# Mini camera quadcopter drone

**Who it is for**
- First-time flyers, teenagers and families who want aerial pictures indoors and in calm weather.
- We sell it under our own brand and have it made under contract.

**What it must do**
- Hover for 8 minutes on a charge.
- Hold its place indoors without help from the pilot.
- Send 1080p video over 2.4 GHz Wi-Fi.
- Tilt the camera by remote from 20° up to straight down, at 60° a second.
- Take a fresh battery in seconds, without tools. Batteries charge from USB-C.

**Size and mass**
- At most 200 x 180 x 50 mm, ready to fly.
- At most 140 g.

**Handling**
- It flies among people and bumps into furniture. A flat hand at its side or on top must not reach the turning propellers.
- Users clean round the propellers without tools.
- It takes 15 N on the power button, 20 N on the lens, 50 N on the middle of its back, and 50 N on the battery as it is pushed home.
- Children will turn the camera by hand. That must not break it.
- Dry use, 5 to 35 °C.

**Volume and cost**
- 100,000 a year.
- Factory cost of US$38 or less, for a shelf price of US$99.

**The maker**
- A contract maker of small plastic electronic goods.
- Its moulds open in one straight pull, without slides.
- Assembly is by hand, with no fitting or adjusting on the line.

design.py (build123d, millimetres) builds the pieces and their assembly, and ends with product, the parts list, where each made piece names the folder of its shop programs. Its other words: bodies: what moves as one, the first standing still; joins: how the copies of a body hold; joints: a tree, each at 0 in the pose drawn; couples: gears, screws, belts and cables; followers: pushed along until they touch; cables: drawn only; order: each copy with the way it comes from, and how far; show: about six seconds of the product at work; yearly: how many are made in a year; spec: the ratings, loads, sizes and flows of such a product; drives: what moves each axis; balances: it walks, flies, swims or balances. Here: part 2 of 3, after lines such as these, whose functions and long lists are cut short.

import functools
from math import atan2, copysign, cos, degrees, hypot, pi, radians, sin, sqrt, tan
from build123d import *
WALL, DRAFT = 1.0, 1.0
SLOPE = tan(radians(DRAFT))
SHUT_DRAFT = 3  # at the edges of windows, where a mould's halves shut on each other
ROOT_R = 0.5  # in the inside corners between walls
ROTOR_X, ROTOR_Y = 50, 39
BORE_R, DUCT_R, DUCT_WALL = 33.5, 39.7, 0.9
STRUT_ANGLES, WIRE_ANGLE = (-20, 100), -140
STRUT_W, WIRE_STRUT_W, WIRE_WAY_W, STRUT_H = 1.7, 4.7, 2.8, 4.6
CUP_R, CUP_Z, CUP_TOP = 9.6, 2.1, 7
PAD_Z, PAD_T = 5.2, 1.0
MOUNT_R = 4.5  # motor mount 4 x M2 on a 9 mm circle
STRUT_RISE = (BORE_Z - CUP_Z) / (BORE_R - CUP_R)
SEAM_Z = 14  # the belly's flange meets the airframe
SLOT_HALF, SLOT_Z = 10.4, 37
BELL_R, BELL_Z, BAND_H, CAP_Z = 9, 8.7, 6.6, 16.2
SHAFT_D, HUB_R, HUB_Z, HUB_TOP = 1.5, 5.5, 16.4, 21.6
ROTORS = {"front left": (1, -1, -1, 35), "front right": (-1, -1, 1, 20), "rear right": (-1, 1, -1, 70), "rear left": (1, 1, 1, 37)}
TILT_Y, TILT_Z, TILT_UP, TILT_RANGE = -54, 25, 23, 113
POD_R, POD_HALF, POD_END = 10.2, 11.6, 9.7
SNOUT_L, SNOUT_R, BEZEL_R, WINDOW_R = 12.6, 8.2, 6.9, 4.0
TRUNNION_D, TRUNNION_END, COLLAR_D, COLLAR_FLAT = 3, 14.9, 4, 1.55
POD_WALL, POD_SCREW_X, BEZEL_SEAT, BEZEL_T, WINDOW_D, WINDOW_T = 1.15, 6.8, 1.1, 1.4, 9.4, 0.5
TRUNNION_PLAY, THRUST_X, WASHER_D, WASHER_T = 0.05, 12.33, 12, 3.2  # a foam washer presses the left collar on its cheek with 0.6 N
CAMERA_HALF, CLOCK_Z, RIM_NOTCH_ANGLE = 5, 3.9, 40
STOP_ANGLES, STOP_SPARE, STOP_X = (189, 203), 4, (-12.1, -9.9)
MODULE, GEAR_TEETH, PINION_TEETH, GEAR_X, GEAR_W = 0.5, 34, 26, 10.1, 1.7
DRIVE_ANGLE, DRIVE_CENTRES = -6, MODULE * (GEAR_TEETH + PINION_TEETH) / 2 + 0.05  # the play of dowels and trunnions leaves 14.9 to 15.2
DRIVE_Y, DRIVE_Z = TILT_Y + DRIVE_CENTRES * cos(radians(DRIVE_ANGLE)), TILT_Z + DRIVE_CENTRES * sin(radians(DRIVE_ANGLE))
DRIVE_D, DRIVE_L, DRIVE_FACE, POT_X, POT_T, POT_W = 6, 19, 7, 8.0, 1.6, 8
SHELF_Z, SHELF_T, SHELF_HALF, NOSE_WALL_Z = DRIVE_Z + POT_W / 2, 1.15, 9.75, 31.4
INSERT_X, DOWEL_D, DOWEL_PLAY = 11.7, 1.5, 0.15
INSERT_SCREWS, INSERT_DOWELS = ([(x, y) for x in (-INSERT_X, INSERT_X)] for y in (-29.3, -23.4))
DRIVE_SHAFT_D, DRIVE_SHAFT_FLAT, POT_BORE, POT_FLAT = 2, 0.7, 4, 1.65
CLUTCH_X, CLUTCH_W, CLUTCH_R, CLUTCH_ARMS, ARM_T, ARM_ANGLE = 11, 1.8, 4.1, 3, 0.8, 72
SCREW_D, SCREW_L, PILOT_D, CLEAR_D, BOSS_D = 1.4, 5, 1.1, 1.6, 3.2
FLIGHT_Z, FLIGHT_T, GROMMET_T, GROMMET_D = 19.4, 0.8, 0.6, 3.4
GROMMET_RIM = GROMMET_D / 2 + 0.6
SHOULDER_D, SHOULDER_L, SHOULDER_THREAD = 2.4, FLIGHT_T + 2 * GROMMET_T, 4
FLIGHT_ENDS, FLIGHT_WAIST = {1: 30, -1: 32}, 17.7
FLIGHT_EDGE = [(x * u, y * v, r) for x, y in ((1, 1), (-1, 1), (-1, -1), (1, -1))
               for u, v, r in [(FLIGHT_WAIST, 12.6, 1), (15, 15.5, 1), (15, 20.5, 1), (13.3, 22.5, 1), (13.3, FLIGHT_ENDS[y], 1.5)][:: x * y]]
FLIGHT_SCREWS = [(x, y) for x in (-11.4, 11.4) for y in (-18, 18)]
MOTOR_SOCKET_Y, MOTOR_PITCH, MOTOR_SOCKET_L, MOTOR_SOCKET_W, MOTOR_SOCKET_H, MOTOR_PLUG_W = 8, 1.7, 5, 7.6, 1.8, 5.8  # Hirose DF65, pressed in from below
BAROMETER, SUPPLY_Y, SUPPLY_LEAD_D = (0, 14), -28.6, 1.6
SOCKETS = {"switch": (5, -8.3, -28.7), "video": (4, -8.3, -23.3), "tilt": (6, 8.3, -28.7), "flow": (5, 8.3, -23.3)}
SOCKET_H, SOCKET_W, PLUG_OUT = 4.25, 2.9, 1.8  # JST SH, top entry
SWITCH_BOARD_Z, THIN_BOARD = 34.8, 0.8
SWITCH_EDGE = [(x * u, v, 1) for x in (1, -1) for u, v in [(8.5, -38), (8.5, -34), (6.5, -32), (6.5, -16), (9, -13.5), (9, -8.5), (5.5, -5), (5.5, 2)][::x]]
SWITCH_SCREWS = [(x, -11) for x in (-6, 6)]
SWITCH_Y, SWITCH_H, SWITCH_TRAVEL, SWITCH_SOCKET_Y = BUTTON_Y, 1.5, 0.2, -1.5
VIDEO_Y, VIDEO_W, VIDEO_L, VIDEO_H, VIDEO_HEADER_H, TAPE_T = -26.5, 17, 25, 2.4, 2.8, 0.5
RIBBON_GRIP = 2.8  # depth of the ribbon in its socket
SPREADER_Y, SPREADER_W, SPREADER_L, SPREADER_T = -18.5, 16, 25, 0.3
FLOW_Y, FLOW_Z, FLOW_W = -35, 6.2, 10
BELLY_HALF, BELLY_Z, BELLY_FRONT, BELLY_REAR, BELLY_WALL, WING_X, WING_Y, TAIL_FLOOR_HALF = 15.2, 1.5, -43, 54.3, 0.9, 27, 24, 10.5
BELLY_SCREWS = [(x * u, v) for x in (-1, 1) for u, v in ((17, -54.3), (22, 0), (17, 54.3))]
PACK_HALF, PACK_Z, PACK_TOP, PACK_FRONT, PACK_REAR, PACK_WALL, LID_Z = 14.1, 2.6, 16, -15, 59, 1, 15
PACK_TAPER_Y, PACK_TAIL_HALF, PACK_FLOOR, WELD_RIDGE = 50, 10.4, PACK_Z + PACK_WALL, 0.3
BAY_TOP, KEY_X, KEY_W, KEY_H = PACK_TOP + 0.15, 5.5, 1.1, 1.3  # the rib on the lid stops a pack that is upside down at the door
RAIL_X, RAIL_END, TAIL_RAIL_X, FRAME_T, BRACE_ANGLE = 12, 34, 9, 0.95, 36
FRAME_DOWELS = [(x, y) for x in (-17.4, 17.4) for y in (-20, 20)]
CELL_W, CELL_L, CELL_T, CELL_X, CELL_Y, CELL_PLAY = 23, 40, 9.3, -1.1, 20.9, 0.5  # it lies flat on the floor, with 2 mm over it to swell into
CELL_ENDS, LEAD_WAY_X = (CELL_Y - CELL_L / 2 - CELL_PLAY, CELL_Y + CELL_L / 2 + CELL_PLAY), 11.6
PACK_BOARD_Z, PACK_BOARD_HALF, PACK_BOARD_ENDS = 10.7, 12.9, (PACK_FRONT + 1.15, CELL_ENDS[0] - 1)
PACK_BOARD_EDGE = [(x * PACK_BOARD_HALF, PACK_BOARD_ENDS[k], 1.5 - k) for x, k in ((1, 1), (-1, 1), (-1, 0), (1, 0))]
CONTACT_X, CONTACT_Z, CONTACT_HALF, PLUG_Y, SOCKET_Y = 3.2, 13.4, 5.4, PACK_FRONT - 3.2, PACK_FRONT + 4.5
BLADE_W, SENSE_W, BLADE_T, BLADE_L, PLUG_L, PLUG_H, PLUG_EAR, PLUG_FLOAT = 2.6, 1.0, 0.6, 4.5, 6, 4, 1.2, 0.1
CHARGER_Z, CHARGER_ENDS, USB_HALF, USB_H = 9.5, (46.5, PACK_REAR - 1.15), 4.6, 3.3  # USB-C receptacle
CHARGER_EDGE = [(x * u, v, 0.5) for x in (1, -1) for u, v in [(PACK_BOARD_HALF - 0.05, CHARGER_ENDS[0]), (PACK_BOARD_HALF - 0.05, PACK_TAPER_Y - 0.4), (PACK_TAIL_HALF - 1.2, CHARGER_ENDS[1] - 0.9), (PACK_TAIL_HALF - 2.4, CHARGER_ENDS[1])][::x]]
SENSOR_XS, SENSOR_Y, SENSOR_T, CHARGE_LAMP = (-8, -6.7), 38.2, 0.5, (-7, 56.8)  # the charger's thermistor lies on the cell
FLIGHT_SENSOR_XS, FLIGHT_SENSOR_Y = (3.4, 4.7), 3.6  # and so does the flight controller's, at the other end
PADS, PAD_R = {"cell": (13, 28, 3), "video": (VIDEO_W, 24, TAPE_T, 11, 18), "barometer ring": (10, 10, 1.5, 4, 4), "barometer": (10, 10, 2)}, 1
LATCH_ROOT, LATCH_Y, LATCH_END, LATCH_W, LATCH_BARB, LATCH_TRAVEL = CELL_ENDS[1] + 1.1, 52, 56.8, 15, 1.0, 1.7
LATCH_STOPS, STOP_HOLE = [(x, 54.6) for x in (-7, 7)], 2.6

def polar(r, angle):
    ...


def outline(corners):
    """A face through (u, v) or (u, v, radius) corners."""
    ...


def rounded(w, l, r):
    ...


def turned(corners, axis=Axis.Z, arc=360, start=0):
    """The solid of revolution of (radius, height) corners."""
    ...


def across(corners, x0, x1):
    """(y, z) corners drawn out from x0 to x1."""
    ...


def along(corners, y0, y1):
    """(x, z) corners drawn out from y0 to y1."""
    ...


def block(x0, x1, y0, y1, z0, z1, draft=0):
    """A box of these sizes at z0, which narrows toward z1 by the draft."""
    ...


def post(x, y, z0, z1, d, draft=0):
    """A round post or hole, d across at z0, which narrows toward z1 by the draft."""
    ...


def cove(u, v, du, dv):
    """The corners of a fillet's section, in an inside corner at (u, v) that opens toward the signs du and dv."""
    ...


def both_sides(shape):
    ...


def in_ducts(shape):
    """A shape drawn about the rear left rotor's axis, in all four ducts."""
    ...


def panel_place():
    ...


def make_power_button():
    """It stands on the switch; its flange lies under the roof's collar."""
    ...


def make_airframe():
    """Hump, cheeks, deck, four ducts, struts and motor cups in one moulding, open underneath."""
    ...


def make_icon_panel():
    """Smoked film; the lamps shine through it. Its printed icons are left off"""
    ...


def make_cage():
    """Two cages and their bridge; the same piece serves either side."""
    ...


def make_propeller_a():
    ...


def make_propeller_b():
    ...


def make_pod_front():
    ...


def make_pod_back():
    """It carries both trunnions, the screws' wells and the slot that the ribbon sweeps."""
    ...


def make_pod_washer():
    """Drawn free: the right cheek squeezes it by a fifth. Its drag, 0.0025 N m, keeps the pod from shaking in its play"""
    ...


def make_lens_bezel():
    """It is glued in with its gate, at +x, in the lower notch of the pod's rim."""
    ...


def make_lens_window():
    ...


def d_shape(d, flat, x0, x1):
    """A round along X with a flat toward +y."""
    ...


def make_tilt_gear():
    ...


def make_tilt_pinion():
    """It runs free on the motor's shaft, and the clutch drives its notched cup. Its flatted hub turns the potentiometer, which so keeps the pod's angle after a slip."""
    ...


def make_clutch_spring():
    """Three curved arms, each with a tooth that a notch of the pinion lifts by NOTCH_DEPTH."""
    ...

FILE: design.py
def make_nose_insert():
    """A stiff tray on two dowels and two screws: the dark wall behind the nose slot, the video module's shelf and the tilt motor's saddles."""
    front, top, ears = DRIVE_Y - POT_W / 2, SHELF_Z + SHELF_T, (INSERT_SCREWS[0][1] - 2, INSERT_DOWELS[0][1] + 1.9)
    cradle = lambda r, x0, x1: across([(DRIVE_Y + y * (r + 0.06), z, bend) for y, z, bend in ((-1.02, 19, 0), (1.02, 19, 0), (1, DRIVE_Z + r + 0.03, r), (-1, DRIVE_Z + r + 0.03, r))], x0, x1)
    side = [(front, top - 0.2), (ears[1] + 2, top - 0.2), (ears[1] - 3, 33), (front + 2.2, 33), (front - 0.3, 36), (front - 0.8, 36), (front - 0.8, NOSE_WALL_Z + 0.1)]
    with BuildPart() as p:
        add(block(-SHELF_HALF, SHELF_HALF, front, VIDEO_Y + VIDEO_L / 2, SHELF_Z, top))
        with BuildSketch(Plane.XY.offset(SHELF_Z)):
            with Locations((0, sum(ears) / 2)):
                RectangleRounded(2 * INSERT_X + 3.8, ears[1] - ears[0], 1.5)
        extrude(amount=SHELF_T)
        add(block(-11.2, 11.2, front - 1.25, front - 0.2, NOSE_WALL_Z, SLOT_Z + 1.2, 0.55 * DRAFT))
        add([block(x - 0.55, x + 0.55, front - 2, front + 1, NOSE_WALL_Z + 1.6, 40, -DRAFT) for x in (2, 4.3, 6.6)], mode=Mode.SUBTRACT)  # slits that let air in over the video module
        add(both_sides(across(side, 8, 10) & block(VIDEO_W / 2 + 0.05, SHELF_HALF, -50, -10, top - 0.2, 40, 0.55 * DRAFT)))  # webs that carry the tooth force to the ears
        for x0, x1 in ((-9.25, -7.75), (-2.25, -0.75), (DRIVE_FACE - 1.2, POT_X - 0.05)):  # saddles; the last is the motor's shoulder and the potentiometer's seat
            add(block(x0, x1, front, front + POT_W + 0.4, SHELF_Z + 0.1, DRIVE_Z + 0.3, 0.55 * DRAFT))
        add(block(POT_X - 0.2, SHELF_HALF, front + POT_W + 0.05, front + POT_W + 1.1, SHELF_Z + 0.1, SHELF_Z - 2.8))  # stop for the potentiometer
        add([cradle(DRIVE_D / 2, -10, DRIVE_FACE), cradle(POT_BORE / 2 + 0.2, DRIVE_FACE - 1, POT_X)], mode=Mode.SUBTRACT)
        add([post(x, y, SHELF_Z, top, d) for spots, d in ((INSERT_SCREWS, CLEAR_D + 0.1), (INSERT_DOWELS, DOWEL_D + DOWEL_PLAY)) for x, y in spots], mode=Mode.SUBTRACT)
        add([post(x, y, SHELF_Z, top, BOSS_D + 0.9) for x, y in FLIGHT_SCREWS if y < 0], mode=Mode.SUBTRACT)  # the shelf passes the flight board's front bosses
        add([block(x - GROMMET_RIM - 0.45, x + GROMMET_RIM + 0.45, y - 0.85, y + 0.85, SHELF_Z, top) for x, y in FLIGHT_SCREWS if y < 0], mode=Mode.SUBTRACT)  # and their ribs
        width, length = PADS["video"][3:]
        add(block(-width / 2, width / 2, front + POT_W + 0.6, VIDEO_Y + length / 2, 20, 35), mode=Mode.SUBTRACT)  # air to the video module, through the tape's window
    return p.part


def make_heat_spreader():
    """On the video module's can. With it, 12 square centimetres shed the module's 0.7 W at a rise of 40 K in still air."""
    return plate(rounded(SPREADER_W, SPREADER_L, PAD_R), SPREADER_T)


def belly_tub(wall=0.0):
    """A drafted trough with round edges, open at the tail; with a wall, its inside."""
    half, front, low, top = BELLY_HALF - wall, BELLY_FRONT + wall, BELLY_Z + wall, SEAM_Z + bool(wall)
    lean, over, rear = SLOPE * (SEAM_Z - low), SLOPE * bool(wall), BELLY_REAR + bool(wall)
    with BuildPart() as p:
        add(across([(front - over, top), (front + lean, low, 3.3 - wall), (rear - lean, low), (rear, top)], -20, 20))
        add(along([(-half - over, top), (lean - half, low, 3 - wall), (half - lean, low, 3 - wall), (half + over, top)], -70, 70), mode=Mode.INTERSECT)
        if wall:  # round front corners
            plan = lambda e, z: (Pos(0, 0, z) * outline([(x * (half + e), y, r) for x in (1, -1) for y, r in [(front - e, ROOT_R + 0.1), (70, 0)][::x]])).outer_wire()
            add(Solid.make_loft([plan(0.02 + SLOPE * (z - SEAM_Z), z) for z in (0, top + 1)], ruled=True), mode=Mode.INTERSECT)
    return p.part


def belly_tail():
    """The side walls sweep up at the tail, where two fingers grip the pack."""
    return both_sides(across([(46, 0), (62, 0), (62, 11.5), (BELLY_REAR, 11.5), (BELLY_REAR - 3.5, 3.5, 8), (46, BELLY_Z - 0.1)], TAIL_FLOOR_HALF, 20))


def about_tilt(r, angle):
    """y and z of a point about the tilt axis."""
    return TILT_Y - polar(r, angle)[0], TILT_Z + polar(r, angle)[1]


def pack_stop():
    """A wall across the pack's way and its brace, which meet in a round nose."""
    def plan(inset, z):
        face, nose, brace = PACK_FRONT + 0.1 - inset, 4.5 + inset / tan(radians(BRACE_ANGLE / 2)), tan(radians(BRACE_ANGLE))
        return (Pos(0, 0, z) * outline([(18, face), (nose, face, 1.8 - inset), (18, face - brace * (18 - nose))])).outer_wire()
    low, top = BELLY_Z, SEAM_Z - 0.2
    lean = 0.55 * SLOPE * (top - low)
    return Solid.make_loft([plan(0, low), plan(lean, top)], ruled=True) - Solid.make_loft([plan(1.15, low), plan(1.15 - lean, top)], ruled=True)


def make_belly():
    """Battery bay, vents, flow camera's seat, the pod's stop and the posts that close the trunnions' slots."""
    floor, (upper, lower) = BELLY_Z + BELLY_WALL, STOP_ANGLES
    finger = [about_tilt(8.4, upper), about_tilt(11.3, upper), (-41.6, 20.8), (-38, SEAM_Z), (-37.8, floor - 0.3), (BELLY_FRONT + 0.8, floor - 0.3, 2.7), (BELLY_FRONT + 0.4, SEAM_Z - 0.4),
              (BELLY_FRONT + 0.05, SEAM_Z - 0.4), about_tilt(11, lower), about_tilt(8.4, lower)]
    with BuildPart() as p:
        add(belly_tub())
        with BuildSketch(Plane.XY.offset(SEAM_Z - WALL)):  # wings and ears
            Rectangle(2 * WING_X + 1.8, 2 * WING_Y)
            add(both_sides(outline([(BELLY_HALF - 0.5, 50), (19.2, 50), (19.2, 56.3, 1.5), (BELLY_HALF - 0.5, 56.3, 0.8)])))
            add(both_sides(outline([(BELLY_HALF - 0.5, -50), (19.2, -50), (19.2, -56.3, 1.5), (15.7, -56.3), (15.7, -55.5), (BELLY_HALF - 0.5, -55.5)])))
            with GridLocations(2 * ROTOR_X, 2 * ROTOR_Y, 2, 2):
                Circle(BORE_R + DUCT_WALL + 0.25, mode=Mode.SUBTRACT)
        extrude(amount=WALL)
        for y0, y1 in ((-WING_Y, WING_Y), (50, BELLY_REAR - 0.05)):  # fillets under wings and rear ears
            add(both_sides(along(cove(BELLY_HALF - 0.02, SEAM_Z - WALL, 1, -1), y0, y1)))
        add(both_sides(block(12.6, BELLY_HALF - 0.2, TILT_Y - 1.55, BELLY_FRONT + 0.5, SEAM_Z, SEAM_Z - 2.2, 2)))
        add([belly_tub(BELLY_WALL), *belly_tail()], mode=Mode.SUBTRACT)
        add(in_ducts(block(BORE_R, BORE_R + 3.7, -WIRE_WAY_W / 2 - 0.5, WIRE_WAY_W / 2 + 0.5, SEAM_Z - 2, SEAM_Z + 1).rotate(Axis.Z, WIRE_ANGLE)), mode=Mode.SUBTRACT)  # notches for the motors' leads
        add(both_sides(block(12.6, TRUNNION_END + 0.1, TILT_Y - 1.53, TILT_Y + 1.53, SEAM_Z, TILT_Z - 0.9, 0.55 * DRAFT)))
        add(post(0, 0, -20, 20, TRUNNION_D + 2 * TRUNNION_PLAY).rotate(Axis.Y, 90).translate((0, TILT_Y, TILT_Z)), mode=Mode.SUBTRACT)
        add(block(-9.3, 9.3, BELLY_FRONT, BELLY_FRONT + BELLY_WALL, SEAM_Z, SEAM_Z + 2.9))  # lip under the pod
        add(across(finger, -13, -9) & block(*STOP_X, -50, -30, floor - 0.4, 26, 0.55 * DRAFT))
        # The walls guide the pack over its whole length, with 0.2 a side. Its front stops and rails, and the window that its latch catches in:
        add(both_sides(pack_stop() & belly_tub(0.4)))
        fillet(p.edges(Select.NEW).filter_by_position(Axis.Z, 0, SEAM_Z - 1), ROOT_R)
        add(both_sides(across([(PACK_FRONT - 0.5, floor - 0.1), (BELLY_REAR - 0.4, floor - 0.1), (BELLY_REAR - 3, PACK_Z), (PACK_FRONT - 0.5, PACK_Z)], 8.5, 9.5)))
        add(block(-4, 4, LATCH_Y - 4, LATCH_Y + 0.25, 0, 5), mode=Mode.SUBTRACT)
        back, seat = PLUG_Y - PLUG_L / 2 - PLUG_FLOAT, CONTACT_Z - PLUG_H / 2 - PLUG_FLOAT
        add(block(-3, 3, back - 1.1, back + 0.05, floor - 0.1, seat + 1, 0.55 * DRAFT))  # backs the battery plug
        fillet(p.edges(Select.NEW), ROOT_R)
        add(block(-0.55, 0.55, back - 0.5, PACK_FRONT - 1, floor - 0.1, seat, 0.55 * DRAFT))  # and keeps it in the bay frame
        fillet(p.edges(Select.NEW).filter_by_position(Axis.Z, 0, seat - 1), ROOT_R)
        # The flow camera stands on a collar, between two ribs.
        add(post(0, FLOW_Y, floor - 0.1, FLOW_Z, 7.2, DRAFT))
        fillet(p.edges(Select.NEW), ROOT_R)
        add(both_sides(block(FLOW_W / 2 + 0.15, FLOW_W / 2 + 1.2, FLOW_Y - 3, FLOW_Y + 3, floor - 0.1, FLOW_Z + 1.2, 0.55 * DRAFT)))
        fillet(p.edges(Select.NEW), ROOT_R)
        add(post(0, FLOW_Y, FLOW_Z + 0.1, 0, 5.3, 0.55 * DRAFT), mode=Mode.SUBTRACT)
        with BuildSketch():  # vents
            with Locations(*[(x, y) for x in (-7.5, 7.5) for y in (-27.6, -25, -22.4)]):
                SlotOverall(7.5, 1.3)
            with Locations((0, 15.5)), GridLocations(0, 4.5, 1, 13):
                SlotOverall(15.6, 3.2)
        extrude(amount=floor + 0.5, mode=Mode.SUBTRACT)
        with BuildSketch(Plane.XY.offset(SEAM_Z)):  # air for the motors' bridges
            with Locations(*[(x, end * y) for x in (-21.3, 21.3) for end in (1, -1) for y in (4.2, 7.4, 10.6)]):
                SlotOverall(8, 1.9)
        extrude(amount=-WALL, mode=Mode.SUBTRACT)
        add([post(x, y, SEAM_Z - 1.1, SEAM_Z + 1, CLEAR_D) for x, y in BELLY_SCREWS], mode=Mode.SUBTRACT)
    return p.part


def make_bay_frame():
    """Rails over the pack and the seat of the battery plug, so that neither loads the flight board. It lies on four dowels, and the belly's rim holds it there."""
    leg, front, bar = BELLY_HALF - BELLY_WALL + 0.1, FRAME_DOWELS[0][1], PACK_FRONT - 0.2
    side, cheek_x, seat = leg + FRAME_T + 0.05, CONTACT_HALF + PLUG_FLOAT, CONTACT_Z + PLUG_H / 2 + PLUG_FLOAT
    with BuildPart() as p:
        with BuildSketch(Plane.XY.offset(BAY_TOP)):
            add(outline([(x * u, v, r) for x in (1, -1) for u, v, r in [(side, front - 0.6, 0), (side, RAIL_END, 0), (RAIL_X, RAIL_END, 1), (RAIL_X, bar, 1)][::x]]))
            for x, y in FRAME_DOWELS:
                with Locations((x * 0.94, y)):
                    SlotCenterToCenter(abs(x) * 0.12, 3.6)
            with Locations(*FRAME_DOWELS):
                Circle((DOWEL_D + DOWEL_PLAY) / 2, mode=Mode.SUBTRACT)
        extrude(amount=FRAME_T)
        add(both_sides(block(leg, side, front - 0.6, RAIL_END, BAY_TOP, SEAM_Z, 0.55 * DRAFT)))
        add(both_sides(along(cove(leg, BAY_TOP, -1, -1), front - 0.59, RAIL_END - 0.01)))
        for y0, y1 in ((front - 0.59, front + 1.8), (-front - 1.8, 1.8 - front)):  # fillets under the ears
            add(both_sides(along(cove(side, BAY_TOP, 1, -1), y0, y1)))
        mouth = Plane.XZ.offset(3.5 - RAIL_END) * outline([(x * (leg - 0.03), z, r) for x in (1, -1) for z, r in [(BAY_TOP - 2, 0), (BAY_TOP - 0.13, ROOT_R)][::x]])
        extrude(mouth, amount=4.5, dir=(0, 1, 0.13), mode=Mode.SUBTRACT)  # lead-in
        add(both_sides(block(cheek_x, cheek_x + PLUG_EAR + 1.1, PLUG_Y - 2.3, PLUG_Y + 2, BAY_TOP + 0.1, CONTACT_Z - PLUG_H / 2, 0.55 * DRAFT)))
        fillet([e for e in p.edges(Select.NEW) if e.center().Y > PLUG_Y - 2], ROOT_R)
        ear = PLUG_EAR / 2 + PLUG_FLOAT
        add(block(-cheek_x - PLUG_EAR, cheek_x + PLUG_EAR, PLUG_Y - ear - 0.4, PLUG_Y + ear, BAY_TOP, 10, -0.55 * DRAFT), mode=Mode.SUBTRACT)  # the plug's ears take the pull; the belly takes the push
        add(both_sides(block(2, 3, PLUG_Y - 2, PLUG_Y + 2, BAY_TOP, seat)))
    return p.part


def pack_plan(inset, z):
    """The pack from above: its round nose leads it in, and its tail narrows."""
    half, lean = PACK_HALF - inset, atan2(PACK_HALF - PACK_TAIL_HALF, PACK_REAR - PACK_TAPER_Y)
    side = [(half, PACK_FRONT + inset, 2.6 - inset), (half, PACK_TAPER_Y - inset * tan(lean / 2), 6 - inset), (PACK_TAIL_HALF - inset * tan(pi / 4 - lean / 2), PACK_REAR - inset, 3 - inset)]
    return Pos(0, 0, z) * outline([(x * u, v, r) for x in (1, -1) for u, v, r in side[::x]])


def pack_tub(wall=0.0):
    """The drafted tub with round lower edges; with a wall, its inside."""
    with BuildPart() as p:
        loft([pack_plan(wall + SLOPE * (LID_Z - z), z) for z in (PACK_Z + wall, LID_Z + bool(wall))], ruled=True)
        fillet(p.edges().group_by(Axis.Z)[0], 2 - wall)
    return p.part


def pack_notches():
    """For the blade socket and the USB-C receptacle."""
    return [block(-CONTACT_HALF - 0.1, CONTACT_HALF + 0.1, PACK_FRONT - 1, PACK_FRONT + 2, PACK_BOARD_Z + THIN_BOARD, 20, -SHUT_DRAFT),
            block(-USB_HALF, USB_HALF, PACK_REAR - 2, PACK_REAR + 1, CHARGER_Z + THIN_BOARD - 0.05, 20, -SHUT_DRAFT)]


def make_battery_tub():
    """Three rooms: protection board, cell, charger. The floor of the last is the latch, a tongue with a barb and a finger pad."""
    rib = lambda x0, x1, y0, y1, top: block(x0, x1, y0, y1, PACK_Z, top, 0.55 * DRAFT) & inside
    inside, slit, pad = pack_tub(0.4), LATCH_W / 2 + 0.8, BELLY_REAR + 0.3
    way, gutter = LEAD_WAY_X - 0.03, PACK_FLOOR + 0.05
    lead_wall = [(way - 1.04, PACK_Z), (way - 0.99, 8), (way - 0.05, 8), (way, gutter, ROOT_R), (PACK_HALF, gutter), (PACK_HALF, PACK_Z)]
    with BuildPart() as p:
        add(pack_tub())
        add(pack_tub(PACK_WALL), mode=Mode.SUBTRACT)
        add([rib(-PACK_HALF, LEAD_WAY_X, CELL_ENDS[0] - 1, CELL_ENDS[0] + 0.1, PACK_BOARD_Z + THIN_BOARD),
             rib(-PACK_HALF, LEAD_WAY_X, CELL_ENDS[1] - 0.1, CELL_ENDS[1] + 1.05, PACK_FLOOR + CELL_T)])  # the rear wall keeps the charger's warmth and the plug's push off the cell
        fillet(p.edges(Select.NEW).filter_by_position(Axis.X, -PACK_HALF, 1), ROOT_R)
        add(along(lead_wall, CELL_ENDS[0] - 0.5, CELL_ENDS[1] + 0.5) & inside)  # the charger's leads run outside this wall
        fillet(p.edges(Select.NEW).filter_by_position(Axis.X, 0, way - 0.8), ROOT_R)
        carrier = rib(slit + 0.15, slit + 1.3, CELL_ENDS[1] + 0.5, PACK_TAPER_Y + 2, CHARGER_Z + 1.5) - block(0, PACK_HALF, CHARGER_ENDS[0] - 0.1, PACK_REAR, CHARGER_Z, LID_Z, -0.55 * DRAFT)
        add(both_sides(carrier))  # stepped ribs that carry the charger; the latch's slit runs along their inner feet
        fillet([e for e in p.edges(Select.NEW) if abs(e.center().X) > slit + 1], ROOT_R)
        for y0, y1 in ((PACK_FRONT, PACK_BOARD_ENDS[0] + 1.2), (PACK_BOARD_ENDS[1] - 1.2, PACK_BOARD_ENDS[1] + 0.5)):  # ledges for the board
            add(both_sides(rib(9.3, 10.4, y0, y1, PACK_BOARD_Z)))
            fillet(p.edges(Select.NEW).filter_by_position(Axis.Z, 0, PACK_BOARD_Z - 0.1), ROOT_R)
        vents = [*both_sides(block(10.2, 11.6, 43.5, 49, PACK_Z - 1, PACK_FLOOR + 1)), *(block(-7.5, 7.5, y, y + 1.3, PACK_Z - 1, PACK_FLOOR + 1) for y in (-11.5, -8.8, -6.1, -3.4))]
        add(vents, mode=Mode.SUBTRACT)  # under the charger and the protection switches
        add(pack_notches(), mode=Mode.SUBTRACT)
        with BuildSketch(Plane.XY.offset(PACK_Z - 1)):
            add(outline([(slit, LATCH_ROOT), (slit, LATCH_END + 0.8, 1.8), (-slit, LATCH_END + 0.8, 1.8), (-slit, LATCH_ROOT)]))
            add(outline([(LATCH_W / 2, 20), (LATCH_W / 2, LATCH_END, 1), (-LATCH_W / 2, LATCH_END, 1), (-LATCH_W / 2, 20)]), mode=Mode.SUBTRACT)
        extrude(amount=4, mode=Mode.SUBTRACT)
        add(across([(LATCH_Y - 3, PACK_Z + 0.1), (LATCH_Y - 0.5, PACK_Z - LATCH_BARB), (LATCH_Y, PACK_Z - LATCH_BARB), (LATCH_Y, PACK_Z + 0.1)], -3.5, 3.5))
        add([block(-6, 6, y, LATCH_END - 0.05, PACK_Z + 0.2, z, DRAFT) for y, z in ((pad, BELLY_Z - 0.4), (LATCH_END - 1.25, BELLY_Z - 0.9))])  # the pad stands proud of the belly
        for y in (BELLY_REAR - 0.8, BELLY_REAR + 1.2, BELLY_REAR + 3):  # grips
            x = PACK_HALF - (PACK_HALF - PACK_TAIL_HALF) * (y - PACK_TAPER_Y) / (PACK_REAR - PACK_TAPER_Y)
            add(both_sides(post(x - 0.1, y, LID_Z, PACK_Z + 2.4, 1.2, DRAFT)))
    return p.part


def make_battery_lid():
    """Tongues inside the rim locate it, and the ridge on its edge melts into the tub's rim in the ultrasonic weld."""
    low, inner, stop = LID_Z, PACK_HALF - PACK_WALL - 0.12, PACK_FLOOR + LATCH_TRAVEL
    ridge = lambda root, tip: Solid.make_loft([pack_plan(root, low).outer_wire(), pack_plan(tip, low - WELD_RIDGE).outer_wire()], ruled=True)
    with BuildPart() as p:
        extrude(pack_plan(0, low), amount=PACK_TOP - low, dir=(0, 0, 1))
        chamfer(p.edges().group_by(Axis.Z)[-1], 0.5)
        add(ridge(0.15, 0.47) - ridge(0.85, 0.53) - pack_notches())
        add(block(KEY_X - KEY_W / 2, KEY_X + KEY_W / 2, PACK_FRONT + 0.6, PACK_TAPER_Y, PACK_TOP, PACK_TOP + KEY_H, 2))
        add(block(-5.5, 5.5, PACK_REAR - 1.7, PACK_REAR - 0.6, PACK_TOP, PACK_TOP + 1.5, 2))  # a finger hooks behind this lip while the thumb presses the latch
        add([tongue for y in (-8, 44) for tongue in both_sides(block(inner - 1, inner, y, y + 3, low, low - 1))])
        add(both_sides(block(6, 10, PACK_FRONT + PACK_WALL + 0.12, PACK_FRONT + PACK_WALL + 1.12, low, low - 1)))
        add(both_sides(block(9.2, 10.5, PACK_TAPER_Y + 0.3, PACK_TAPER_Y + 1.8, low, CHARGER_Z + THIN_BOARD + 0.1, 0.55 * DRAFT)))  # hold the charger down
        add([post(x, y, low, stop, 2.1, 0.55 * DRAFT) for x, y in LATCH_STOPS])
        add(block(0.1 - USB_HALF, USB_HALF - 0.1, PACK_REAR - 1.1, PACK_REAR, low, CHARGER_Z + THIN_BOARD + USB_H + 0.15))
        add([block(-4, 4, y, y + 1.3, low - 1, PACK_TOP + 1) for y in (45.5, 48.3, 51.1)], mode=Mode.SUBTRACT)  # the charger's warm air leaves here
        add(post(*CHARGE_LAMP, low - 0.1, PACK_TOP + 1, 1.3), mode=Mode.SUBTRACT)
    return p.part


def plate(corners, thickness, holes=()):
    with BuildPart() as p:
        with BuildSketch():
            add(outline(corners))
            for x, y, d in holes:
                with Locations((x, y)):
                    Circle(d / 2, mode=Mode.SUBTRACT)
        extrude(amount=thickness)
    return p.part


def make_flight_board():
    return plate(FLIGHT_EDGE, FLIGHT_T, [(x, y, GROMMET_D) for x, y in FLIGHT_SCREWS])


def make_switch_board():
    return plate(SWITCH_EDGE, THIN_BOARD, [(x, y, CLEAR_D) for x, y in SWITCH_SCREWS])


def make_battery_board():
    return plate(PACK_BOARD_EDGE, THIN_BOARD)


def make_charger_board():
    return plate(CHARGER_EDGE, THIN_BOARD, [(x, y, STOP_HOLE) for x, y in LATCH_STOPS])


def foam_pad(width, length, thickness, *window):
    with BuildPart() as p:
        with BuildSketch():
            RectangleRounded(width, length, PAD_R)
            if window:
                RectangleRounded(*window, PAD_R, mode=Mode.SUBTRACT)
        extrude(amount=thickness)
    return p.part


def make_cell_pad():
    """Drawn free: the lid squeezes it by a third."""
    return foam_pad(*PADS["cell"])


def make_video_tape():
    return foam_pad(*PADS["video"])


def make_barometer_ring():
    """Adhesive on both faces. The sensor stands free in its window."""
    return foam_pad(*PADS["barometer ring"])


def make_barometer_foam():
    """Open-cell foam without adhesive, which the sensor breathes through."""
    return foam_pad(*PADS["barometer"])


STATOR_R, STATOR_Z, STATOR_H, TEETH, POLES, TUBE_R = 7.5, 10.3, 3, 9, 12, 2.6
BEARING_ZS, BELL_WALL = (PAD_Z + 0.7, 11.7), 0.4

def make_motor_base():
    """The leads leave toward +x."""
    with BuildPart() as p:
        add(turned([(2, PAD_Z), (8.1, PAD_Z), (8.4, PAD_Z + 0.3), (8.4, BELL_Z - 0.4), (7.8, BELL_Z - 0.4), (7.8, PAD_Z + 2.2), (TUBE_R + 0.5, PAD_Z + 2.2), (TUBE_R + 0.5, STATOR_Z), (TUBE_R, STATOR_Z), (TUBE_R, BEARING_ZS[1] + 2), (2, BEARING_ZS[1] + 2), (2, BEARING_ZS[1]), (1.65, BEARING_ZS[1]), (1.65, BEARING_ZS[0] + 2), (2, BEARING_ZS[0] + 2)]))
        with BuildSketch(Plane.XY.offset(PAD_Z)):
            with PolarLocations(MOUNT_R, 4, 45):
                Circle(1)
            with PolarLocations(5.8, 4):
                Ellipse(1.8, 1.7)
        extrude(amount=2.2, mode=Mode.SUBTRACT)
        add(block(6, 9, -1.4, 1.4, PAD_Z, PAD_Z + 1.4), mode=Mode.SUBTRACT)
    return p.part


def make_stator_core():
    with BuildPart() as p:
        with BuildSketch(Plane.XY.offset(STATOR_Z)):
            Circle(STATOR_R)
            Circle(STATOR_R - 0.6, mode=Mode.SUBTRACT)
            with PolarLocations(STATOR_R, TEETH, 180 / TEETH):
                Rectangle(2, 1.1, mode=Mode.SUBTRACT)
            with PolarLocations(5, TEETH):
                Rectangle(4.2, 1.2)
            Circle(TUBE_R + 0.8)
            Circle(TUBE_R, mode=Mode.SUBTRACT)
        extrude(amount=STATOR_H)
    return p.part


def make_stator_winding():
    """Nine coils and the ring of their connections."""
    with BuildPart() as coil:
        with BuildSketch(Plane.YZ.offset(3.9)):
            with Locations((0, STATOR_Z + STATOR_H / 2)):
                RectangleRounded(2.7, STATOR_H + 1.8, 1)
                Rectangle(1.2, STATOR_H, mode=Mode.SUBTRACT)
        extrude(amount=2.8)
    with BuildPart() as p:
        with PolarLocations(0, TEETH):
            add(coil.part)
        add(turned([(3.5, STATOR_Z - 1.2), (4.6, STATOR_Z - 1.2), (4.6, STATOR_Z - 0.5), (3.5, STATOR_Z - 0.5)]))
    return p.part


def make_bearing_outer():
    return turned([(1.4, 0), (2, 0), (2, 2), (1.4, 2)])


def make_bearing_inner():
    return turned([(SHAFT_D / 2, 0), (1.1, 0), (1.1, 0.5), (1.37, 1), (1.1, 1.5), (1.1, 2), (SHAFT_D / 2, 2)])


def make_bell_ring():
    return turned([(BELL_R - BELL_WALL, BELL_Z), (BELL_R, BELL_Z), (BELL_R, BELL_Z + BAND_H), (BELL_R - BELL_WALL, BELL_Z + BAND_H)])


def make_bell_cap():
    seat, top = BELL_Z + BAND_H, BEARING_ZS[1] + 2
    with BuildPart() as p:
        add(turned([(SHAFT_D / 2, top), (1.15, top), (1.9, top + 0.6), (1.9, seat), (7.8, seat), (7.8, seat - 1.1), (BELL_R - BELL_WALL, seat - 1.1), (BELL_R - BELL_WALL, seat), (BELL_R, seat), (BELL_R - 0.1, seat + 0.5), (BELL_R - 0.8, CAP_Z), (1.7, CAP_Z), (1.7, HUB_Z), (SHAFT_D / 2, HUB_Z)]))
        add([turned([(4.2, seat - 0.1), (7.6, seat - 0.1), (7.6, CAP_Z + 1), (4.2, CAP_Z + 1)], arc=48, start=72 * k) for k in range(5)], mode=Mode.SUBTRACT)
    return p.part


def make_magnet():
    return turned([(STATOR_R + 0.2, STATOR_Z - 0.3), (BELL_R - BELL_WALL, STATOR_Z - 0.3), (BELL_R - BELL_WALL, STATOR_Z + STATOR_H + 0.3), (STATOR_R + 0.2, STATOR_Z + STATOR_H + 0.3)], arc=24)


def make_motor_shaft():
    """Its knurled tip is drawn plain"""
    r, groove = SHAFT_D / 2, BEARING_ZS[0] - 0.3
    return turned([(0, groove - 0.6), (r, groove - 0.6), (r, groove), (0.55, groove), (0.55, groove + 0.3), (r, groove + 0.3), (r, HUB_TOP - 1.2), (r - 0.2, HUB_TOP - 0.9), (0, HUB_TOP - 0.9)])


def make_shaft_clip():
    return turned([(0.55, BEARING_ZS[0] - 0.3), (1.25, BEARING_ZS[0] - 0.3), (1.25, BEARING_ZS[0]), (0.55, BEARING_ZS[0])], arc=280)


def screw(d, length, head, high, tip):
    """A pan head with a cross recess."""
    with BuildPart() as p:
        add(turned([(0, -length), (tip[0] / 2, -length), (d / 2, tip[1] - length), (d / 2, 0), (head / 2, 0), (head / 2, high, 0.45 * high), (0, high)]))
        with BuildSketch(Plane.XY.offset(high)):
            Rectangle(0.5 * head, 0.22 * d)
            Rectangle(0.22 * d, 0.5 * head)
        extrude(amount=-0.6 * high, mode=Mode.SUBTRACT)
    return p.part


def make_tapping_screw():
    return screw(SCREW_D, SCREW_L, 2.7, 1.16, (0.3, 1.12))


def make_motor_screw():
    return screw(2, 3, 4, 1.6, (1.5, 0.24))


def make_shoulder_screw():
    """The shoulder seats on the boss and sets the grommet's squeeze."""
    with BuildPart() as p:
        add(screw(SCREW_D, SHOULDER_L + SHOULDER_THREAD, 4, 1, (0.6, 0.6)))
        add(post(0, 0, 0, -SHOULDER_L, SHOULDER_D))
    return p.part


def make_grommet():
    """Drawn free: the screw's head and the boss's ribs squeeze each flange by a seventh."""
    bore, neck, rim, t = SHOULDER_D / 2, GROMMET_D / 2, GROMMET_RIM, GROMMET_T + 0.1
    return turned([(bore, -t), (rim, -t), (rim, 0), (neck, 0), (neck, FLIGHT_T), (rim, FLIGHT_T), (rim, FLIGHT_T + t), (bore, FLIGHT_T + t)])


def make_camera_module():
    """Sensor board, holder and M7 lens, in the pod's axes."""
    shoulder = BEZEL_SEAT + POD_WALL - SNOUT_L
    with BuildPart() as p:
        add([block(-CAMERA_HALF, CAMERA_HALF, -1.1, -0.3, -4.5, 4.5), block(-4, 4, -4, -1.1, -4, 4), block(-3, 3, -0.3, 1, -1, 1)])
        add(turned([(0, -4), (4, -4), (4, shoulder), (3.5, shoulder), (3.5, shoulder - 0.85), (2.6, shoulder - 0.85), (1.7, shoulder - 0.1), (0.9, shoulder - 0.5), (0, shoulder - 0.6)], Axis.Y))
    return p.part


def make_tilt_motor():
    with BuildPart() as p:
        add(turned([(DRIVE_FACE - DRIVE_L, 0), (DRIVE_FACE - DRIVE_L, DRIVE_D / 2 - 0.5), (DRIVE_FACE - DRIVE_L + 0.5, DRIVE_D / 2), (DRIVE_FACE, DRIVE_D / 2), (DRIVE_FACE, 1.03), (DRIVE_FACE - 2, 1.03), (DRIVE_FACE - 2, 0)], Axis.X))
    return p.part


def make_tilt_motor_shaft():
    with BuildPart() as p:
        add(post(0, 0, DRIVE_FACE - 1.95, CLUTCH_X, DRIVE_SHAFT_D).rotate(Axis.Y, 90))
        add(d_shape(DRIVE_SHAFT_D, DRIVE_SHAFT_FLAT, CLUTCH_X, CLUTCH_X + CLUTCH_W))
    return p.part


def make_potentiometer():
    with BuildPart() as p:
        add(across(rounded(POT_W, POT_W, 1.2), POT_X, POT_X + POT_T))
        add(post(0, 0, 0, 12, 5.2).rotate(Axis.Y, 90), mode=Mode.SUBTRACT)
    return p.part


def make_potentiometer_rotor():
    with BuildPart() as p:
        add(post(0, 0, POT_X, POT_X + POT_T, 5.12).rotate(Axis.Y, 90))
        add(d_shape(POT_BORE - 0.04, POT_FLAT - 0.02, 7, 12), mode=Mode.SUBTRACT)
    return p.part


def make_power_switch():
    with BuildPart() as p:
        add(block(-2, 2, -2, 2, 0, 1))
        add(post(0, 0, 0.6 - SWITCH_TRAVEL, 2, 1.9), mode=Mode.SUBTRACT)
    return p.part


def make_switch_plunger():
    return post(0, 0, 0.6, SWITCH_H, 1.8)


def socket(ways):
    """JST SH header; the rib in its mouth keys the plug. Drawn without its contacts"""
    with BuildPart() as p:
        add(block(-ways / 2 - 1, ways / 2 + 1, -SOCKET_W / 2, SOCKET_W / 2, 0, SOCKET_H))
        add([plug(ways, 0.02), block(-ways / 2 - 0.7, ways / 2 + 0.7, -1.2, 1.2, SOCKET_H, SOCKET_H - 0.3, 45)], mode=Mode.SUBTRACT)
    return p.part


def plug(ways, play=0.0):
    with BuildPart() as p:
        add(block(-ways / 2 - 0.4 - play, ways / 2 + 0.4 + play, -0.9 - play, 0.9 + play, 1.2, SOCKET_H + 0.1))
        add(block(-ways / 2 - 1, ways / 2 + 1, -1.3, 1.3, SOCKET_H + 0.1, SOCKET_H + PLUG_OUT))
        add(block(ways / 2 - 0.2 - play, ways / 2 + 1, 0.4 + play, 1, 1, SOCKET_H), mode=Mode.SUBTRACT)
    return p.part


def make_video_module():
    """Board, screening can, ribbon socket, and underneath the header of its harness."""
    with BuildPart() as p:
        add(plate(rounded(VIDEO_W, VIDEO_L, 1), THIN_BOARD))
        add([block(-7.5, 7.5, -7, 6, THIN_BOARD, VIDEO_H), block(-5, 5, -VIDEO_L / 2, 3.5 - VIDEO_L / 2, THIN_BOARD, 2.1), block(-3.7, 1.7, 5.7, 8.3, 0, -VIDEO_HEADER_H)])
        add(block(-2.3, 2.3, -VIDEO_L / 2, RIBBON_GRIP - VIDEO_L / 2, 1.2, 1.6), mode=Mode.SUBTRACT)
    return p.part


def make_flow_module():
    with BuildPart() as p:
        add(plate(rounded(FLOW_W, FLOW_W, 0.5), THIN_BOARD))
        add(turned([(0, -3.3), (1.2, -3.3), (1.8, -3.8), (2.5, -3.8), (2.5, 0), (0, 0)]))
        add(block(-2.5, 2.5, -3.5, 1.5, THIN_BOARD, 1.7))
    return p.part


def motor_plug(grip=0.0):
    """Its leads leave toward +x, through a neck between the socket's corner posts; the step at one corner keys it."""
    half = MOTOR_PLUG_W / 2 - grip
    with BuildPart() as p:
        add([block(0.9 - MOTOR_SOCKET_L, -0.6, -half, half, 0.3, MOTOR_SOCKET_H), block(-1, 0, 0.6 - half, half - 0.6, 0.65, MOTOR_SOCKET_H)])
        add(block(-MOTOR_SOCKET_L, 1.9 - MOTOR_SOCKET_L, half - 0.8, half + 1, 0, 3), mode=Mode.SUBTRACT)
    return p.part


def make_motor_plug():
    return motor_plug()


def make_motor_socket():
    """Drawn without its contacts"""
    with BuildPart() as p:
        add(block(-MOTOR_SOCKET_L, 0, -MOTOR_SOCKET_W / 2, MOTOR_SOCKET_W / 2, 0, MOTOR_SOCKET_H))
        add(motor_plug(0.02), mode=Mode.SUBTRACT)
    return p.part


def blade_run(*rows):
    """The blades or their slots, through rows of depth in the pack, width and thickness; the narrow middle one carries the cell's temperature."""
    ring = lambda x, depth, w, t: (Plane.XZ.offset(-PACK_FRONT - depth) * Pos(x, CONTACT_Z) * outline(rounded(w, t, 0))).outer_wire()
    return [Solid.make_loft([ring(x, depth, w - less, t) for depth, w, t in rows], ruled=True) for x, less in ((-CONTACT_X, 0), (0, BLADE_W - SENSE_W), (CONTACT_X, 0))]


def make_battery_plug():
    """A housing with two ears and pointed blades."""
    low, top = CONTACT_Z - PLUG_H / 2, CONTACT_Z + PLUG_H / 2
    with BuildPart() as p:
        add(block(-CONTACT_HALF, CONTACT_HALF, PLUG_Y - PLUG_L / 2, PLUG_Y + PLUG_L / 2, low, top))
        add(block(-CONTACT_HALF - PLUG_EAR, CONTACT_HALF + PLUG_EAR, PLUG_Y - PLUG_EAR / 2, PLUG_Y + PLUG_EAR / 2, low, top))
        add(blade_run((-1, BLADE_W, BLADE_T), (BLADE_L - 0.8, BLADE_W, BLADE_T), (BLADE_L, BLADE_W - 0.8, 0.2)))
    return p.part


def make_battery_socket():
    """Funnels take up 0.7 mm each way."""
    with BuildPart() as p:
        add(block(-CONTACT_HALF, CONTACT_HALF, PACK_FRONT, SOCKET_Y + 1.6, PACK_BOARD_Z + THIN_BOARD, LID_Z))
        add(blade_run((0, BLADE_W + 1, BLADE_T + 1), (1, BLADE_W + 0.3, BLADE_T), (BLADE_L + 0.5, BLADE_W + 0.3, BLADE_T)), mode=Mode.SUBTRACT)
    return p.part


def make_thermistor():
    return plate(rounded(3.6, 4, 0.5), SENSOR_T)


def make_cell():
    with BuildPart() as p:
        Box(CELL_W, CELL_L, CELL_T, align=(Align.CENTER, Align.CENTER, Align.MIN))
        fillet(p.edges().filter_by(Axis.Y), 1.5)
    return p.part


def rotor_place(name, spun=False):
    """A motor's axis; +x points along its leads' strut, or along the first blade."""
    x, y, _, blade = ROTORS[name]
    lead = polar(1, WIRE_ANGLE)
    return Location((x * ROTOR_X, y * ROTOR_Y, 0), (0, 0, blade if spun else degrees(atan2(y * lead[1], x * lead[0]))))


def from_below(x, y, z):
    return Location((x, y, z), (180, 0, 0))


def socket_place(name):
    return from_below(*SOCKETS[name][1:], FLIGHT_Z)


def motor_socket_place(name):
    x, y = ROTORS[name][:2]
    return from_below(x * FLIGHT_WAIST, y * MOTOR_SOCKET_Y, FLIGHT_Z) * Rot(0, 0, 90 - 90 * x)


POD_PLACE = Location((0, TILT_Y, TILT_Z), (-TILT_UP, 0, 0))
DRIVE_PLACE = Location((0, DRIVE_Y, DRIVE_Z))
PINION_PLACE = DRIVE_PLACE * Rot(DRIVE_ANGLE + 180 + (180 + (TILT_UP + DRIVE_ANGLE) * GEAR_TEETH) / PINION_TEETH, 0, 0)
LENS_PLACE = POD_PLACE * Location((0, BEZEL_SEAT - SNOUT_L, 0), (90, 0, 0))
SWITCH_PLACE = Location((0, SWITCH_Y, SWITCH_BOARD_Z + THIN_BOARD))
VIDEO_Z, CELL_TOP = SHELF_Z + SHELF_T + TAPE_T, PACK_FLOOR + CELL_T
# The 5-way sockets in the order of their copies: flight board first, then the switch board's.
FIVE_WAY = [socket_place("switch"), socket_place("flow"), from_below(0, SWITCH_SOCKET_Y, SWITCH_BOARD_Z)]

if __name__ == "__main__":
    fixed, spun = [rotor_place(n) for n in ROTORS], [rotor_place(n, True) for n in ROTORS]
    hands = [hand for _, _, hand, _ in ROTORS.values()]
    cage, propeller_a, propeller_b = make_cage(), make_propeller_a(), make_propeller_b()
    base, core, winding, outer, inner = make_motor_base(), make_stator_core(), make_stator_winding(), make_bearing_outer(), make_bearing_inner()
    ring, cap, magnet, shaft, clip = make_bell_ring(), make_bell_cap(), make_magnet(), make_motor_shaft(), make_shaft_clip()
    short_screw, shoulder_screw, motor_screw, grommet = make_tapping_screw(), make_shoulder_screw(), make_motor_screw(), make_grommet()
    motor_socket, lead_plug, thermistor = make_motor_socket(), make_motor_plug(), make_thermistor()
    socket_6, socket_5, socket_4, plug_6, plug_5, plug_4 = socket(6), socket(5), socket(4), plug(6), plug(5), plug(4)
    assembly = Compound(children=[
        Location() * make_airframe(),  # Airframe-1
        Location() * make_belly(),  # Belly-1
        Location() * make_power_button(),  # Power button-1
        panel_place() * make_icon_panel(),  # Icon panel-1
        *[Location((x * ROTOR_X, 0, 0), (0, 0, 90 - 90 * x)) * cage for x in (1, -1)],  # Cage
        *[at * propeller_a for at, hand in zip(spun, hands) if hand < 0],  # Propeller A
        *[at * propeller_b for at, hand in zip(spun, hands) if hand > 0],  # Propeller B
        *[at * base for at in fixed],  # Motor base
        *[at * core for at in fixed],  # Stator core
        *[at * winding for at in fixed],  # Stator winding
        *[at * Pos(0, 0, z) * outer for at in fixed for z in BEARING_ZS],  # Bearing outer ring
        *[at * Pos(0, 0, z) * inner for at in spun for z in BEARING_ZS],  # Bearing inner ring
        *[at * ring for at in spun],  # Bell ring
        *[at * cap for at in spun],  # Bell cap
        *[at * Rot(0, 0, 360 * k / POLES) * magnet for at in spun for k in range(POLES)],  # Rotor magnet
        *[at * shaft for at in spun],  # Motor shaft
        *[at * clip for at in spun],  # Shaft clip
        *[at * from_below(*polar(MOUNT_R, 45 + 90 * k), PAD_Z - PAD_T) * motor_screw for at in fixed for k in range(4)],  # Motor screw
        POD_PLACE * make_pod_front(),  # Pod front-1
        POD_PLACE * make_pod_back(),  # Pod back-1
        LENS_PLACE * Rot(0, 0, 180 + RIM_NOTCH_ANGLE) * make_lens_bezel(),  # Lens bezel-1
        LENS_PLACE * make_lens_window(),  # Lens window-1
        POD_PLACE * make_camera_module(),  # Camera module-1
        POD_PLACE * make_tilt_gear(),  # Tilt gear-1
        POD_PLACE * Location((-POD_END, 0, 0), (0, -90, 0)) * make_pod_washer(),  # Pod washer-1
        *[POD_PLACE * Location((x, 1, 0), (-90, 0, 0)) * short_screw for x in (-POD_SCREW_X, POD_SCREW_X)],  # Short screw
        Location() * make_nose_insert(),  # Nose insert-1
        DRIVE_PLACE * make_tilt_motor(),  # Tilt motor-1
        PINION_PLACE * make_tilt_motor_shaft(),  # Tilt motor shaft-1
        PINION_PLACE * make_tilt_pinion(),  # Tilt pinion-1
        PINION_PLACE * make_clutch_spring(),  # Clutch spring-1
        DRIVE_PLACE * make_potentiometer(),  # Potentiometer-1
        PINION_PLACE * make_potentiometer_rotor(),  # Potentiometer rotor-1
        *[from_below(x, y, SHELF_Z) * short_screw for x, y in INSERT_SCREWS],  # Short screw
        Location((0, VIDEO_Y, VIDEO_Z - TAPE_T)) * make_video_tape(),  # Video tape-1
        Location((0, VIDEO_Y, VIDEO_Z)) * make_video_module(),  # Video module-1
        Location((0, SPREADER_Y, VIDEO_Z + VIDEO_H)) * make_heat_spreader(),  # Heat spreader-1
        Location((0, 0, SWITCH_BOARD_Z)) * make_switch_board(),  # Switch board-1
        SWITCH_PLACE * make_power_switch(),  # Power switch-1
        SWITCH_PLACE * make_switch_plunger(),  # Switch plunger-1
        *[from_below(x, y, SWITCH_BOARD_Z) * short_screw for x, y in SWITCH_SCREWS],  # Short screw
        Location((0, 0, FLIGHT_Z)) * make_flight_board(),  # Flight board-1
        *[Location((x, y, FLIGHT_Z)) * grommet for x, y in FLIGHT_SCREWS],  # Grommet
        *[from_below(x, y, FLIGHT_Z - GROMMET_T) * shoulder_screw for x, y in FLIGHT_SCREWS],  # Shoulder screw
        Location((*BAROMETER, FLIGHT_Z + FLIGHT_T)) * make_barometer_ring(),  # Barometer ring-1
        Location((*BAROMETER, FLIGHT_Z + FLIGHT_T + PADS["barometer ring"][2])) * make_barometer_foam(),  # Barometer foam-1
        *[motor_socket_place(n) * motor_socket for n in ROTORS],  # Motor socket
        *[motor_socket_place(n) * lead_plug for n in ROTORS],  # Motor plug
        Location() * make_bay_frame(),  # Bay frame-1
        Location() * make_battery_plug(),  # Battery plug-1
        socket_place("tilt") * socket_6,  # Socket 6-way-1
        *[at * socket_5 for at in FIVE_WAY],  # Socket 5-way
        socket_place("video") * socket_4,  # Socket 4-way-1
        socket_place("tilt") * plug_6,  # Plug 6-way-1
        *[at * plug_5 for at in FIVE_WAY],  # Plug 5-way
        socket_place("video") * plug_4,  # Plug 4-way-1
        Location((0, FLOW_Y, FLOW_Z)) * make_flow_module(),  # Flow module-1
        *[from_below(x, y, SEAM_Z - WALL) * short_screw for x, y in BELLY_SCREWS],  # Short screw
        Location() * make_battery_tub(),  # Battery tub-1
        Location() * make_battery_lid(),  # Battery lid-1
        Location((CELL_X, CELL_Y, PACK_FLOOR)) * make_cell(),  # Cell-1
        Location((CELL_X, CELL_Y, CELL_TOP)) * make_cell_pad(),  # Cell pad-1
        *[Location((sum(xs) / 2, y, CELL_TOP)) * thermistor for xs, y in ((SENSOR_XS, SENSOR_Y), (FLIGHT_SENSOR_XS, FLIGHT_SENSOR_Y))],  # Thermistor
        Location((0, 0, PACK_BOARD_Z)) * make_battery_board(),  # Battery board-1
        Location((0, 0, CHARGER_Z)) * make_charger_board(),  # Charger board-1
        Location() * make_battery_socket(),  # Battery socket-1
    ])

GREY, BLACK = "#cdcdcd plastic", "#1e1e1e plastic"
OUTRUNNER = "brushless outrunner motor 1503, 8000 rpm/V, 3.7 V 4 A peak, 9 teeth 12 poles, ball bearings 681X, knurled 1.5 mm shaft"
GEAR_MOTOR = "coreless gear motor 6 x 19, planetary 136:1, 3 V 0.12 A"
POTENTIOMETER = "rotary position sensor (potentiometer) 10k, 8 x 8 x 1.6, hollow D shaft"
TACT_SWITCH = "tactile push switch 4 x 4 x 1.5, 12 V 50 mA, 1.6 N"


def made(folder, material, finish):
    return {"folder": folder, "material": material, "finish": finish}


def bought(name, material, finish, grams, **more):
    return {"bought": name, "material": material, "finish": finish, "grams": grams, **more}


def copies(name, *numbers):
    return [f"{name}-{n}" for n in numbers]


def stator_of(n):
    return [f"Motor base-{n}", f"Stator core-{n}", f"Stator winding-{n}", *copies("Bearing outer ring", 2 * n - 1, 2 * n)]


def bell_of(n):
    return [f"Bell ring-{n}", f"Bell cap-{n}", f"Motor shaft-{n}", f"Shaft clip-{n}", *copies("Bearing inner ring", 2 * n - 1, 2 * n), *copies("Rotor magnet", *range(POLES * (n - 1) + 1, POLES * n + 1))]


def motor_lead(name, k):
    """From a coil, down through the cup's floor, up under the inboard strut, to its plug."""
    x, y = ROTORS[name][:2]
    (u, v), side, pin = polar(1, WIRE_ANGLE), 0.88 * (1 - k), MOTOR_SOCKET_Y + MOTOR_PITCH * (k - 1)
    at = lambda r, z: [x * (ROTOR_X + r * u - side * v), y * (ROTOR_Y + r * v + side * u), z]
    under = lambda r: at(r, CUP_Z + STRUT_RISE * (r - CUP_R) + 3.0)
    way, climb = [x * u, y * v, 0], [x * u, y * v, STRUT_RISE]
    points = [(at(6, STATOR_Z - 0.95), DOWN), (at(6, 7.2), DOWN), (at(8.8, 4.4), way), (under(14), climb), (under(24), climb), (under(BORE_R + 1.5), climb),
              ([x * (FLIGHT_WAIST + 4.3 - k), y * (pin + 3.6 - 0.5 * k), FLIGHT_Z - 2.1 - 0.2 * k], [-0.1 * x, -y, 0.4]), ([x * FLIGHT_WAIST, y * pin, FLIGHT_Z - 1.1], [-x, 0, 0])]
    return cable(0.8, "black rubber", points)


def cable(d, finish, points):
    return {"d": d, "finish": finish, "through": [["frame", *p] if len(p) == 2 else list(p) for p in points]}


def harness(ways, points):
    """Cores side by side, at the plugs' 1 mm pitch."""
    colours = ("red", "black", "yellow", "white", "blue")
    return [cable(0.55, f"{colours[k]} rubber", [([x + k - (ways - 1) / 2, y, z], way) for (x, y, z), way in points]) for k in range(ways)]


def plug_end(name, shift=0):
    return list((socket_place(name) * Pos(shift, 0, SOCKET_H + PLUG_OUT)).position)


UP, DOWN, AFT, FORE, LEFT, RIGHT = [0, 0, 1], [0, 0, -1], [0, 1, 0], [0, -1, 0], [1, 0, 0], [-1, 0, 0]
LENS_WAY = [0, -cos(radians(TILT_UP)), sin(radians(TILT_UP))]
POD_REAR = [-c for c in LENS_WAY]
PROPELLERS = ["Propeller A-1", "Propeller B-1", "Propeller A-2", "Propeller B-2"]
FLIGHT_SOCKETS = ["Socket 6-way-1", *copies("Socket 5-way", 1, 2), "Socket 4-way-1", *copies("Motor socket", 1, 2, 3, 4)]
SOLDERED = [*((s, "Flight board-1") for s in FLIGHT_SOCKETS),
            ("Socket 5-way-3", "Switch board-1"), ("Power switch-1", "Switch board-1"), ("Battery socket-1", "Battery board-1")]
# Icon panel, tape, barometer ring, cell pad, pod washer, thermistor and heat spreader are self-adhesive
GLUED = [("Icon panel-1", "Airframe-1"), ("Lens window-1", "Lens bezel-1"), ("Lens bezel-1", "Pod front-1"), ("Camera module-1", "Pod front-1"), ("Tilt motor-1", "Nose insert-1"), ("Potentiometer-1", "Nose insert-1"),
         ("Video tape-1", "Nose insert-1"), ("Video module-1", "Video tape-1"), ("Heat spreader-1", "Video module-1"), ("Barometer ring-1", "Flight board-1"), ("Barometer foam-1", "Barometer ring-1"),
         ("Flow module-1", "Belly-1"), ("Cell pad-1", "Cell-1"), ("Thermistor-1", "Cell-1"), ("Thermistor-2", "Cell-1"), ("Pod washer-1", "Pod back-1")]
# Plugs and the potentiometer's rotor are pushed on by hand and held by friction
PRESSED = [*((p, f"Motor shaft-{n}") for n, p in enumerate(PROPELLERS, 1)), ("Tilt gear-1", "Pod back-1"), ("Clutch spring-1", "Tilt motor shaft-1"), ("Potentiometer rotor-1", "Tilt pinion-1"),
           *((f"Plug {ways}-way-{n}", f"Socket {ways}-way-{n}") for ways, count in ((6, 1), (5, 3), (4, 1)) for n in range(1, count + 1)), *((f"Motor plug-{n}", f"Motor socket-{n}") for n in (1, 2, 3, 4))]


def put(names, way, travel):
    return {"put": [names] if isinstance(names, str) else names, "from": way, "travel": travel}


def spin(turns):
    return {f"{name} rotor": 360 * turns for name in ROTORS}


product = {
    "name": "Mini camera quadcopter",
    "yearly": 100000,
    "pieces": {
        "Airframe": made("airframe", "ABS", GREY),
        "Belly": made("belly", "ABS", GREY),
        "Power button": made("power_button", "ABS", GREY),
        "Icon panel": made("icon_panel", "PC", "#484848 plastic"),
        "Cage": made("cage", "PP", BLACK),  # black impact copolymer: it takes up no water, so the end hooks keep their hold
        "Propeller A": made("propeller_a", "PA6", BLACK),
        "Propeller B": made("propeller_b", "PA6", BLACK),
        "Pod front": made("pod_front", "ABS", GREY),
        "Pod back": made("pod_back", "ABS", GREY),
        "Lens bezel": made("lens_bezel", "ABS", BLACK),
        "Lens window": made("lens_window", "PC", "clear"),
        "Tilt gear": made("tilt_gear", "acetal (POM)", "white plastic"),
        "Tilt pinion": made("tilt_pinion", "PA6", "white plastic"),
        "Clutch spring": made("clutch_spring", "acetal (POM)", "white plastic"),
        "Pod washer": made("pod_washer", "foam", "black rubber"),
        "Heat spreader": made("heat_spreader", "aluminium 1050-H14", "aluminium"),
        "Bay frame": made("bay_frame", "ABS", GREY),
        "Nose insert": made("nose_insert", "ABS", "black plastic"),
        "Battery tub": made("battery_tub", "ABS", GREY),
        "Battery lid": made("battery_lid", "ABS", GREY),
        "Flight board": made("flight_board", "FR4", "blue plastic"),
        "Switch board": made("switch_board", "FR4", "blue plastic"),
        "Battery board": made("battery_board", "FR4", "green plastic"),
        "Charger board": made("charger_board", "FR4", "green plastic"),
        "Cell pad": made("cell_pad", "foam", "black rubber"),
        "Video tape": made("video_tape", "foam", "white rubber"),
        "Barometer ring": made("barometer_ring", "foam", "white rubber"),
        "Barometer foam": made("barometer_foam", "foam", "black rubber"),
        "Motor base": bought(OUTRUNNER, "aluminium 6061-T6", "black paint", 1.0, threads=[{"male": False, "d": 2, "pitch": 0.4, "from": [*polar(MOUNT_R, a), PAD_Z], "to": [*polar(MOUNT_R, a), PAD_Z + 2.2]} for a in (45, 135, 225, 315)]),
        "Stator core": bought(OUTRUNNER, "electrical steel M270-35A", "steel", 1.5),
        "Stator winding": bought(OUTRUNNER, "copper", "copper", 0.9),
        "Bearing outer ring": bought(OUTRUNNER, "bearing steel 100Cr6", "steel", 0.08),
        "Bearing inner ring": bought(OUTRUNNER, "bearing steel 100Cr6", "steel", 0.04),
        "Bell ring": bought(OUTRUNNER, "steel DC01", "chrome", 1.0),
        "Bell cap": bought(OUTRUNNER, "aluminium 6061-T6", "black paint", 0.45),
        "Rotor magnet": bought(OUTRUNNER, "NdFeB", "nickel", 0.07),
        "Motor shaft": bought(OUTRUNNER, "stainless steel 420", "steel", 0.21),
        "Shaft clip": bought(OUTRUNNER, "spring steel", "blackened steel", 0.01),
        "Motor screw": {"bought": "ISO7045 M2x3"},  # with a nylon locking patch, tightened to 0.05 N m
        "Short screw": {"bought": f"TAPPING {SCREW_D}x{SCREW_L}"},
        "Shoulder screw": bought("thread-forming shoulder screw 1.4 x 4, shoulder 2.4 x 2", "steel C10C", "zinc steel", 0.2,
                                 threads=[{"male": True, "d": SCREW_D, "pitch": -0.5, "from": [0, 0, -SHOULDER_L], "to": [0, 0, -SHOULDER_L - SHOULDER_THREAD]}]),
        "Grommet": bought("silicone damping grommet for a 3.4 mm hole in 0.8 mm board, bore 2.4", "silicone", "yellow rubber", 0.02),
        "Camera module": bought("camera module 1080p, M7 lens, 2.8 V 0.2 W, with ribbon", "PC", "black plastic", 0.9),
        "Tilt motor": bought(GEAR_MOTOR, "PA6", "black plastic", 1.2),
        "Tilt motor shaft": bought(GEAR_MOTOR, "acetal (POM)", "black plastic", 0.05),
        "Potentiometer": bought(POTENTIOMETER, "PA6", "black plastic", 0.15),
        "Potentiometer rotor": bought(POTENTIOMETER, "PA6", "white plastic", 0.03),
        "Video module": bought("Wi-Fi video module 2.4 GHz, 3.7 V 0.7 W, with wire antenna", "FR4", "green plastic", 1.8),
        "Flow module": bought("optical flow camera module, 3 V 0.06 W", "FR4", "black plastic", 0.4),
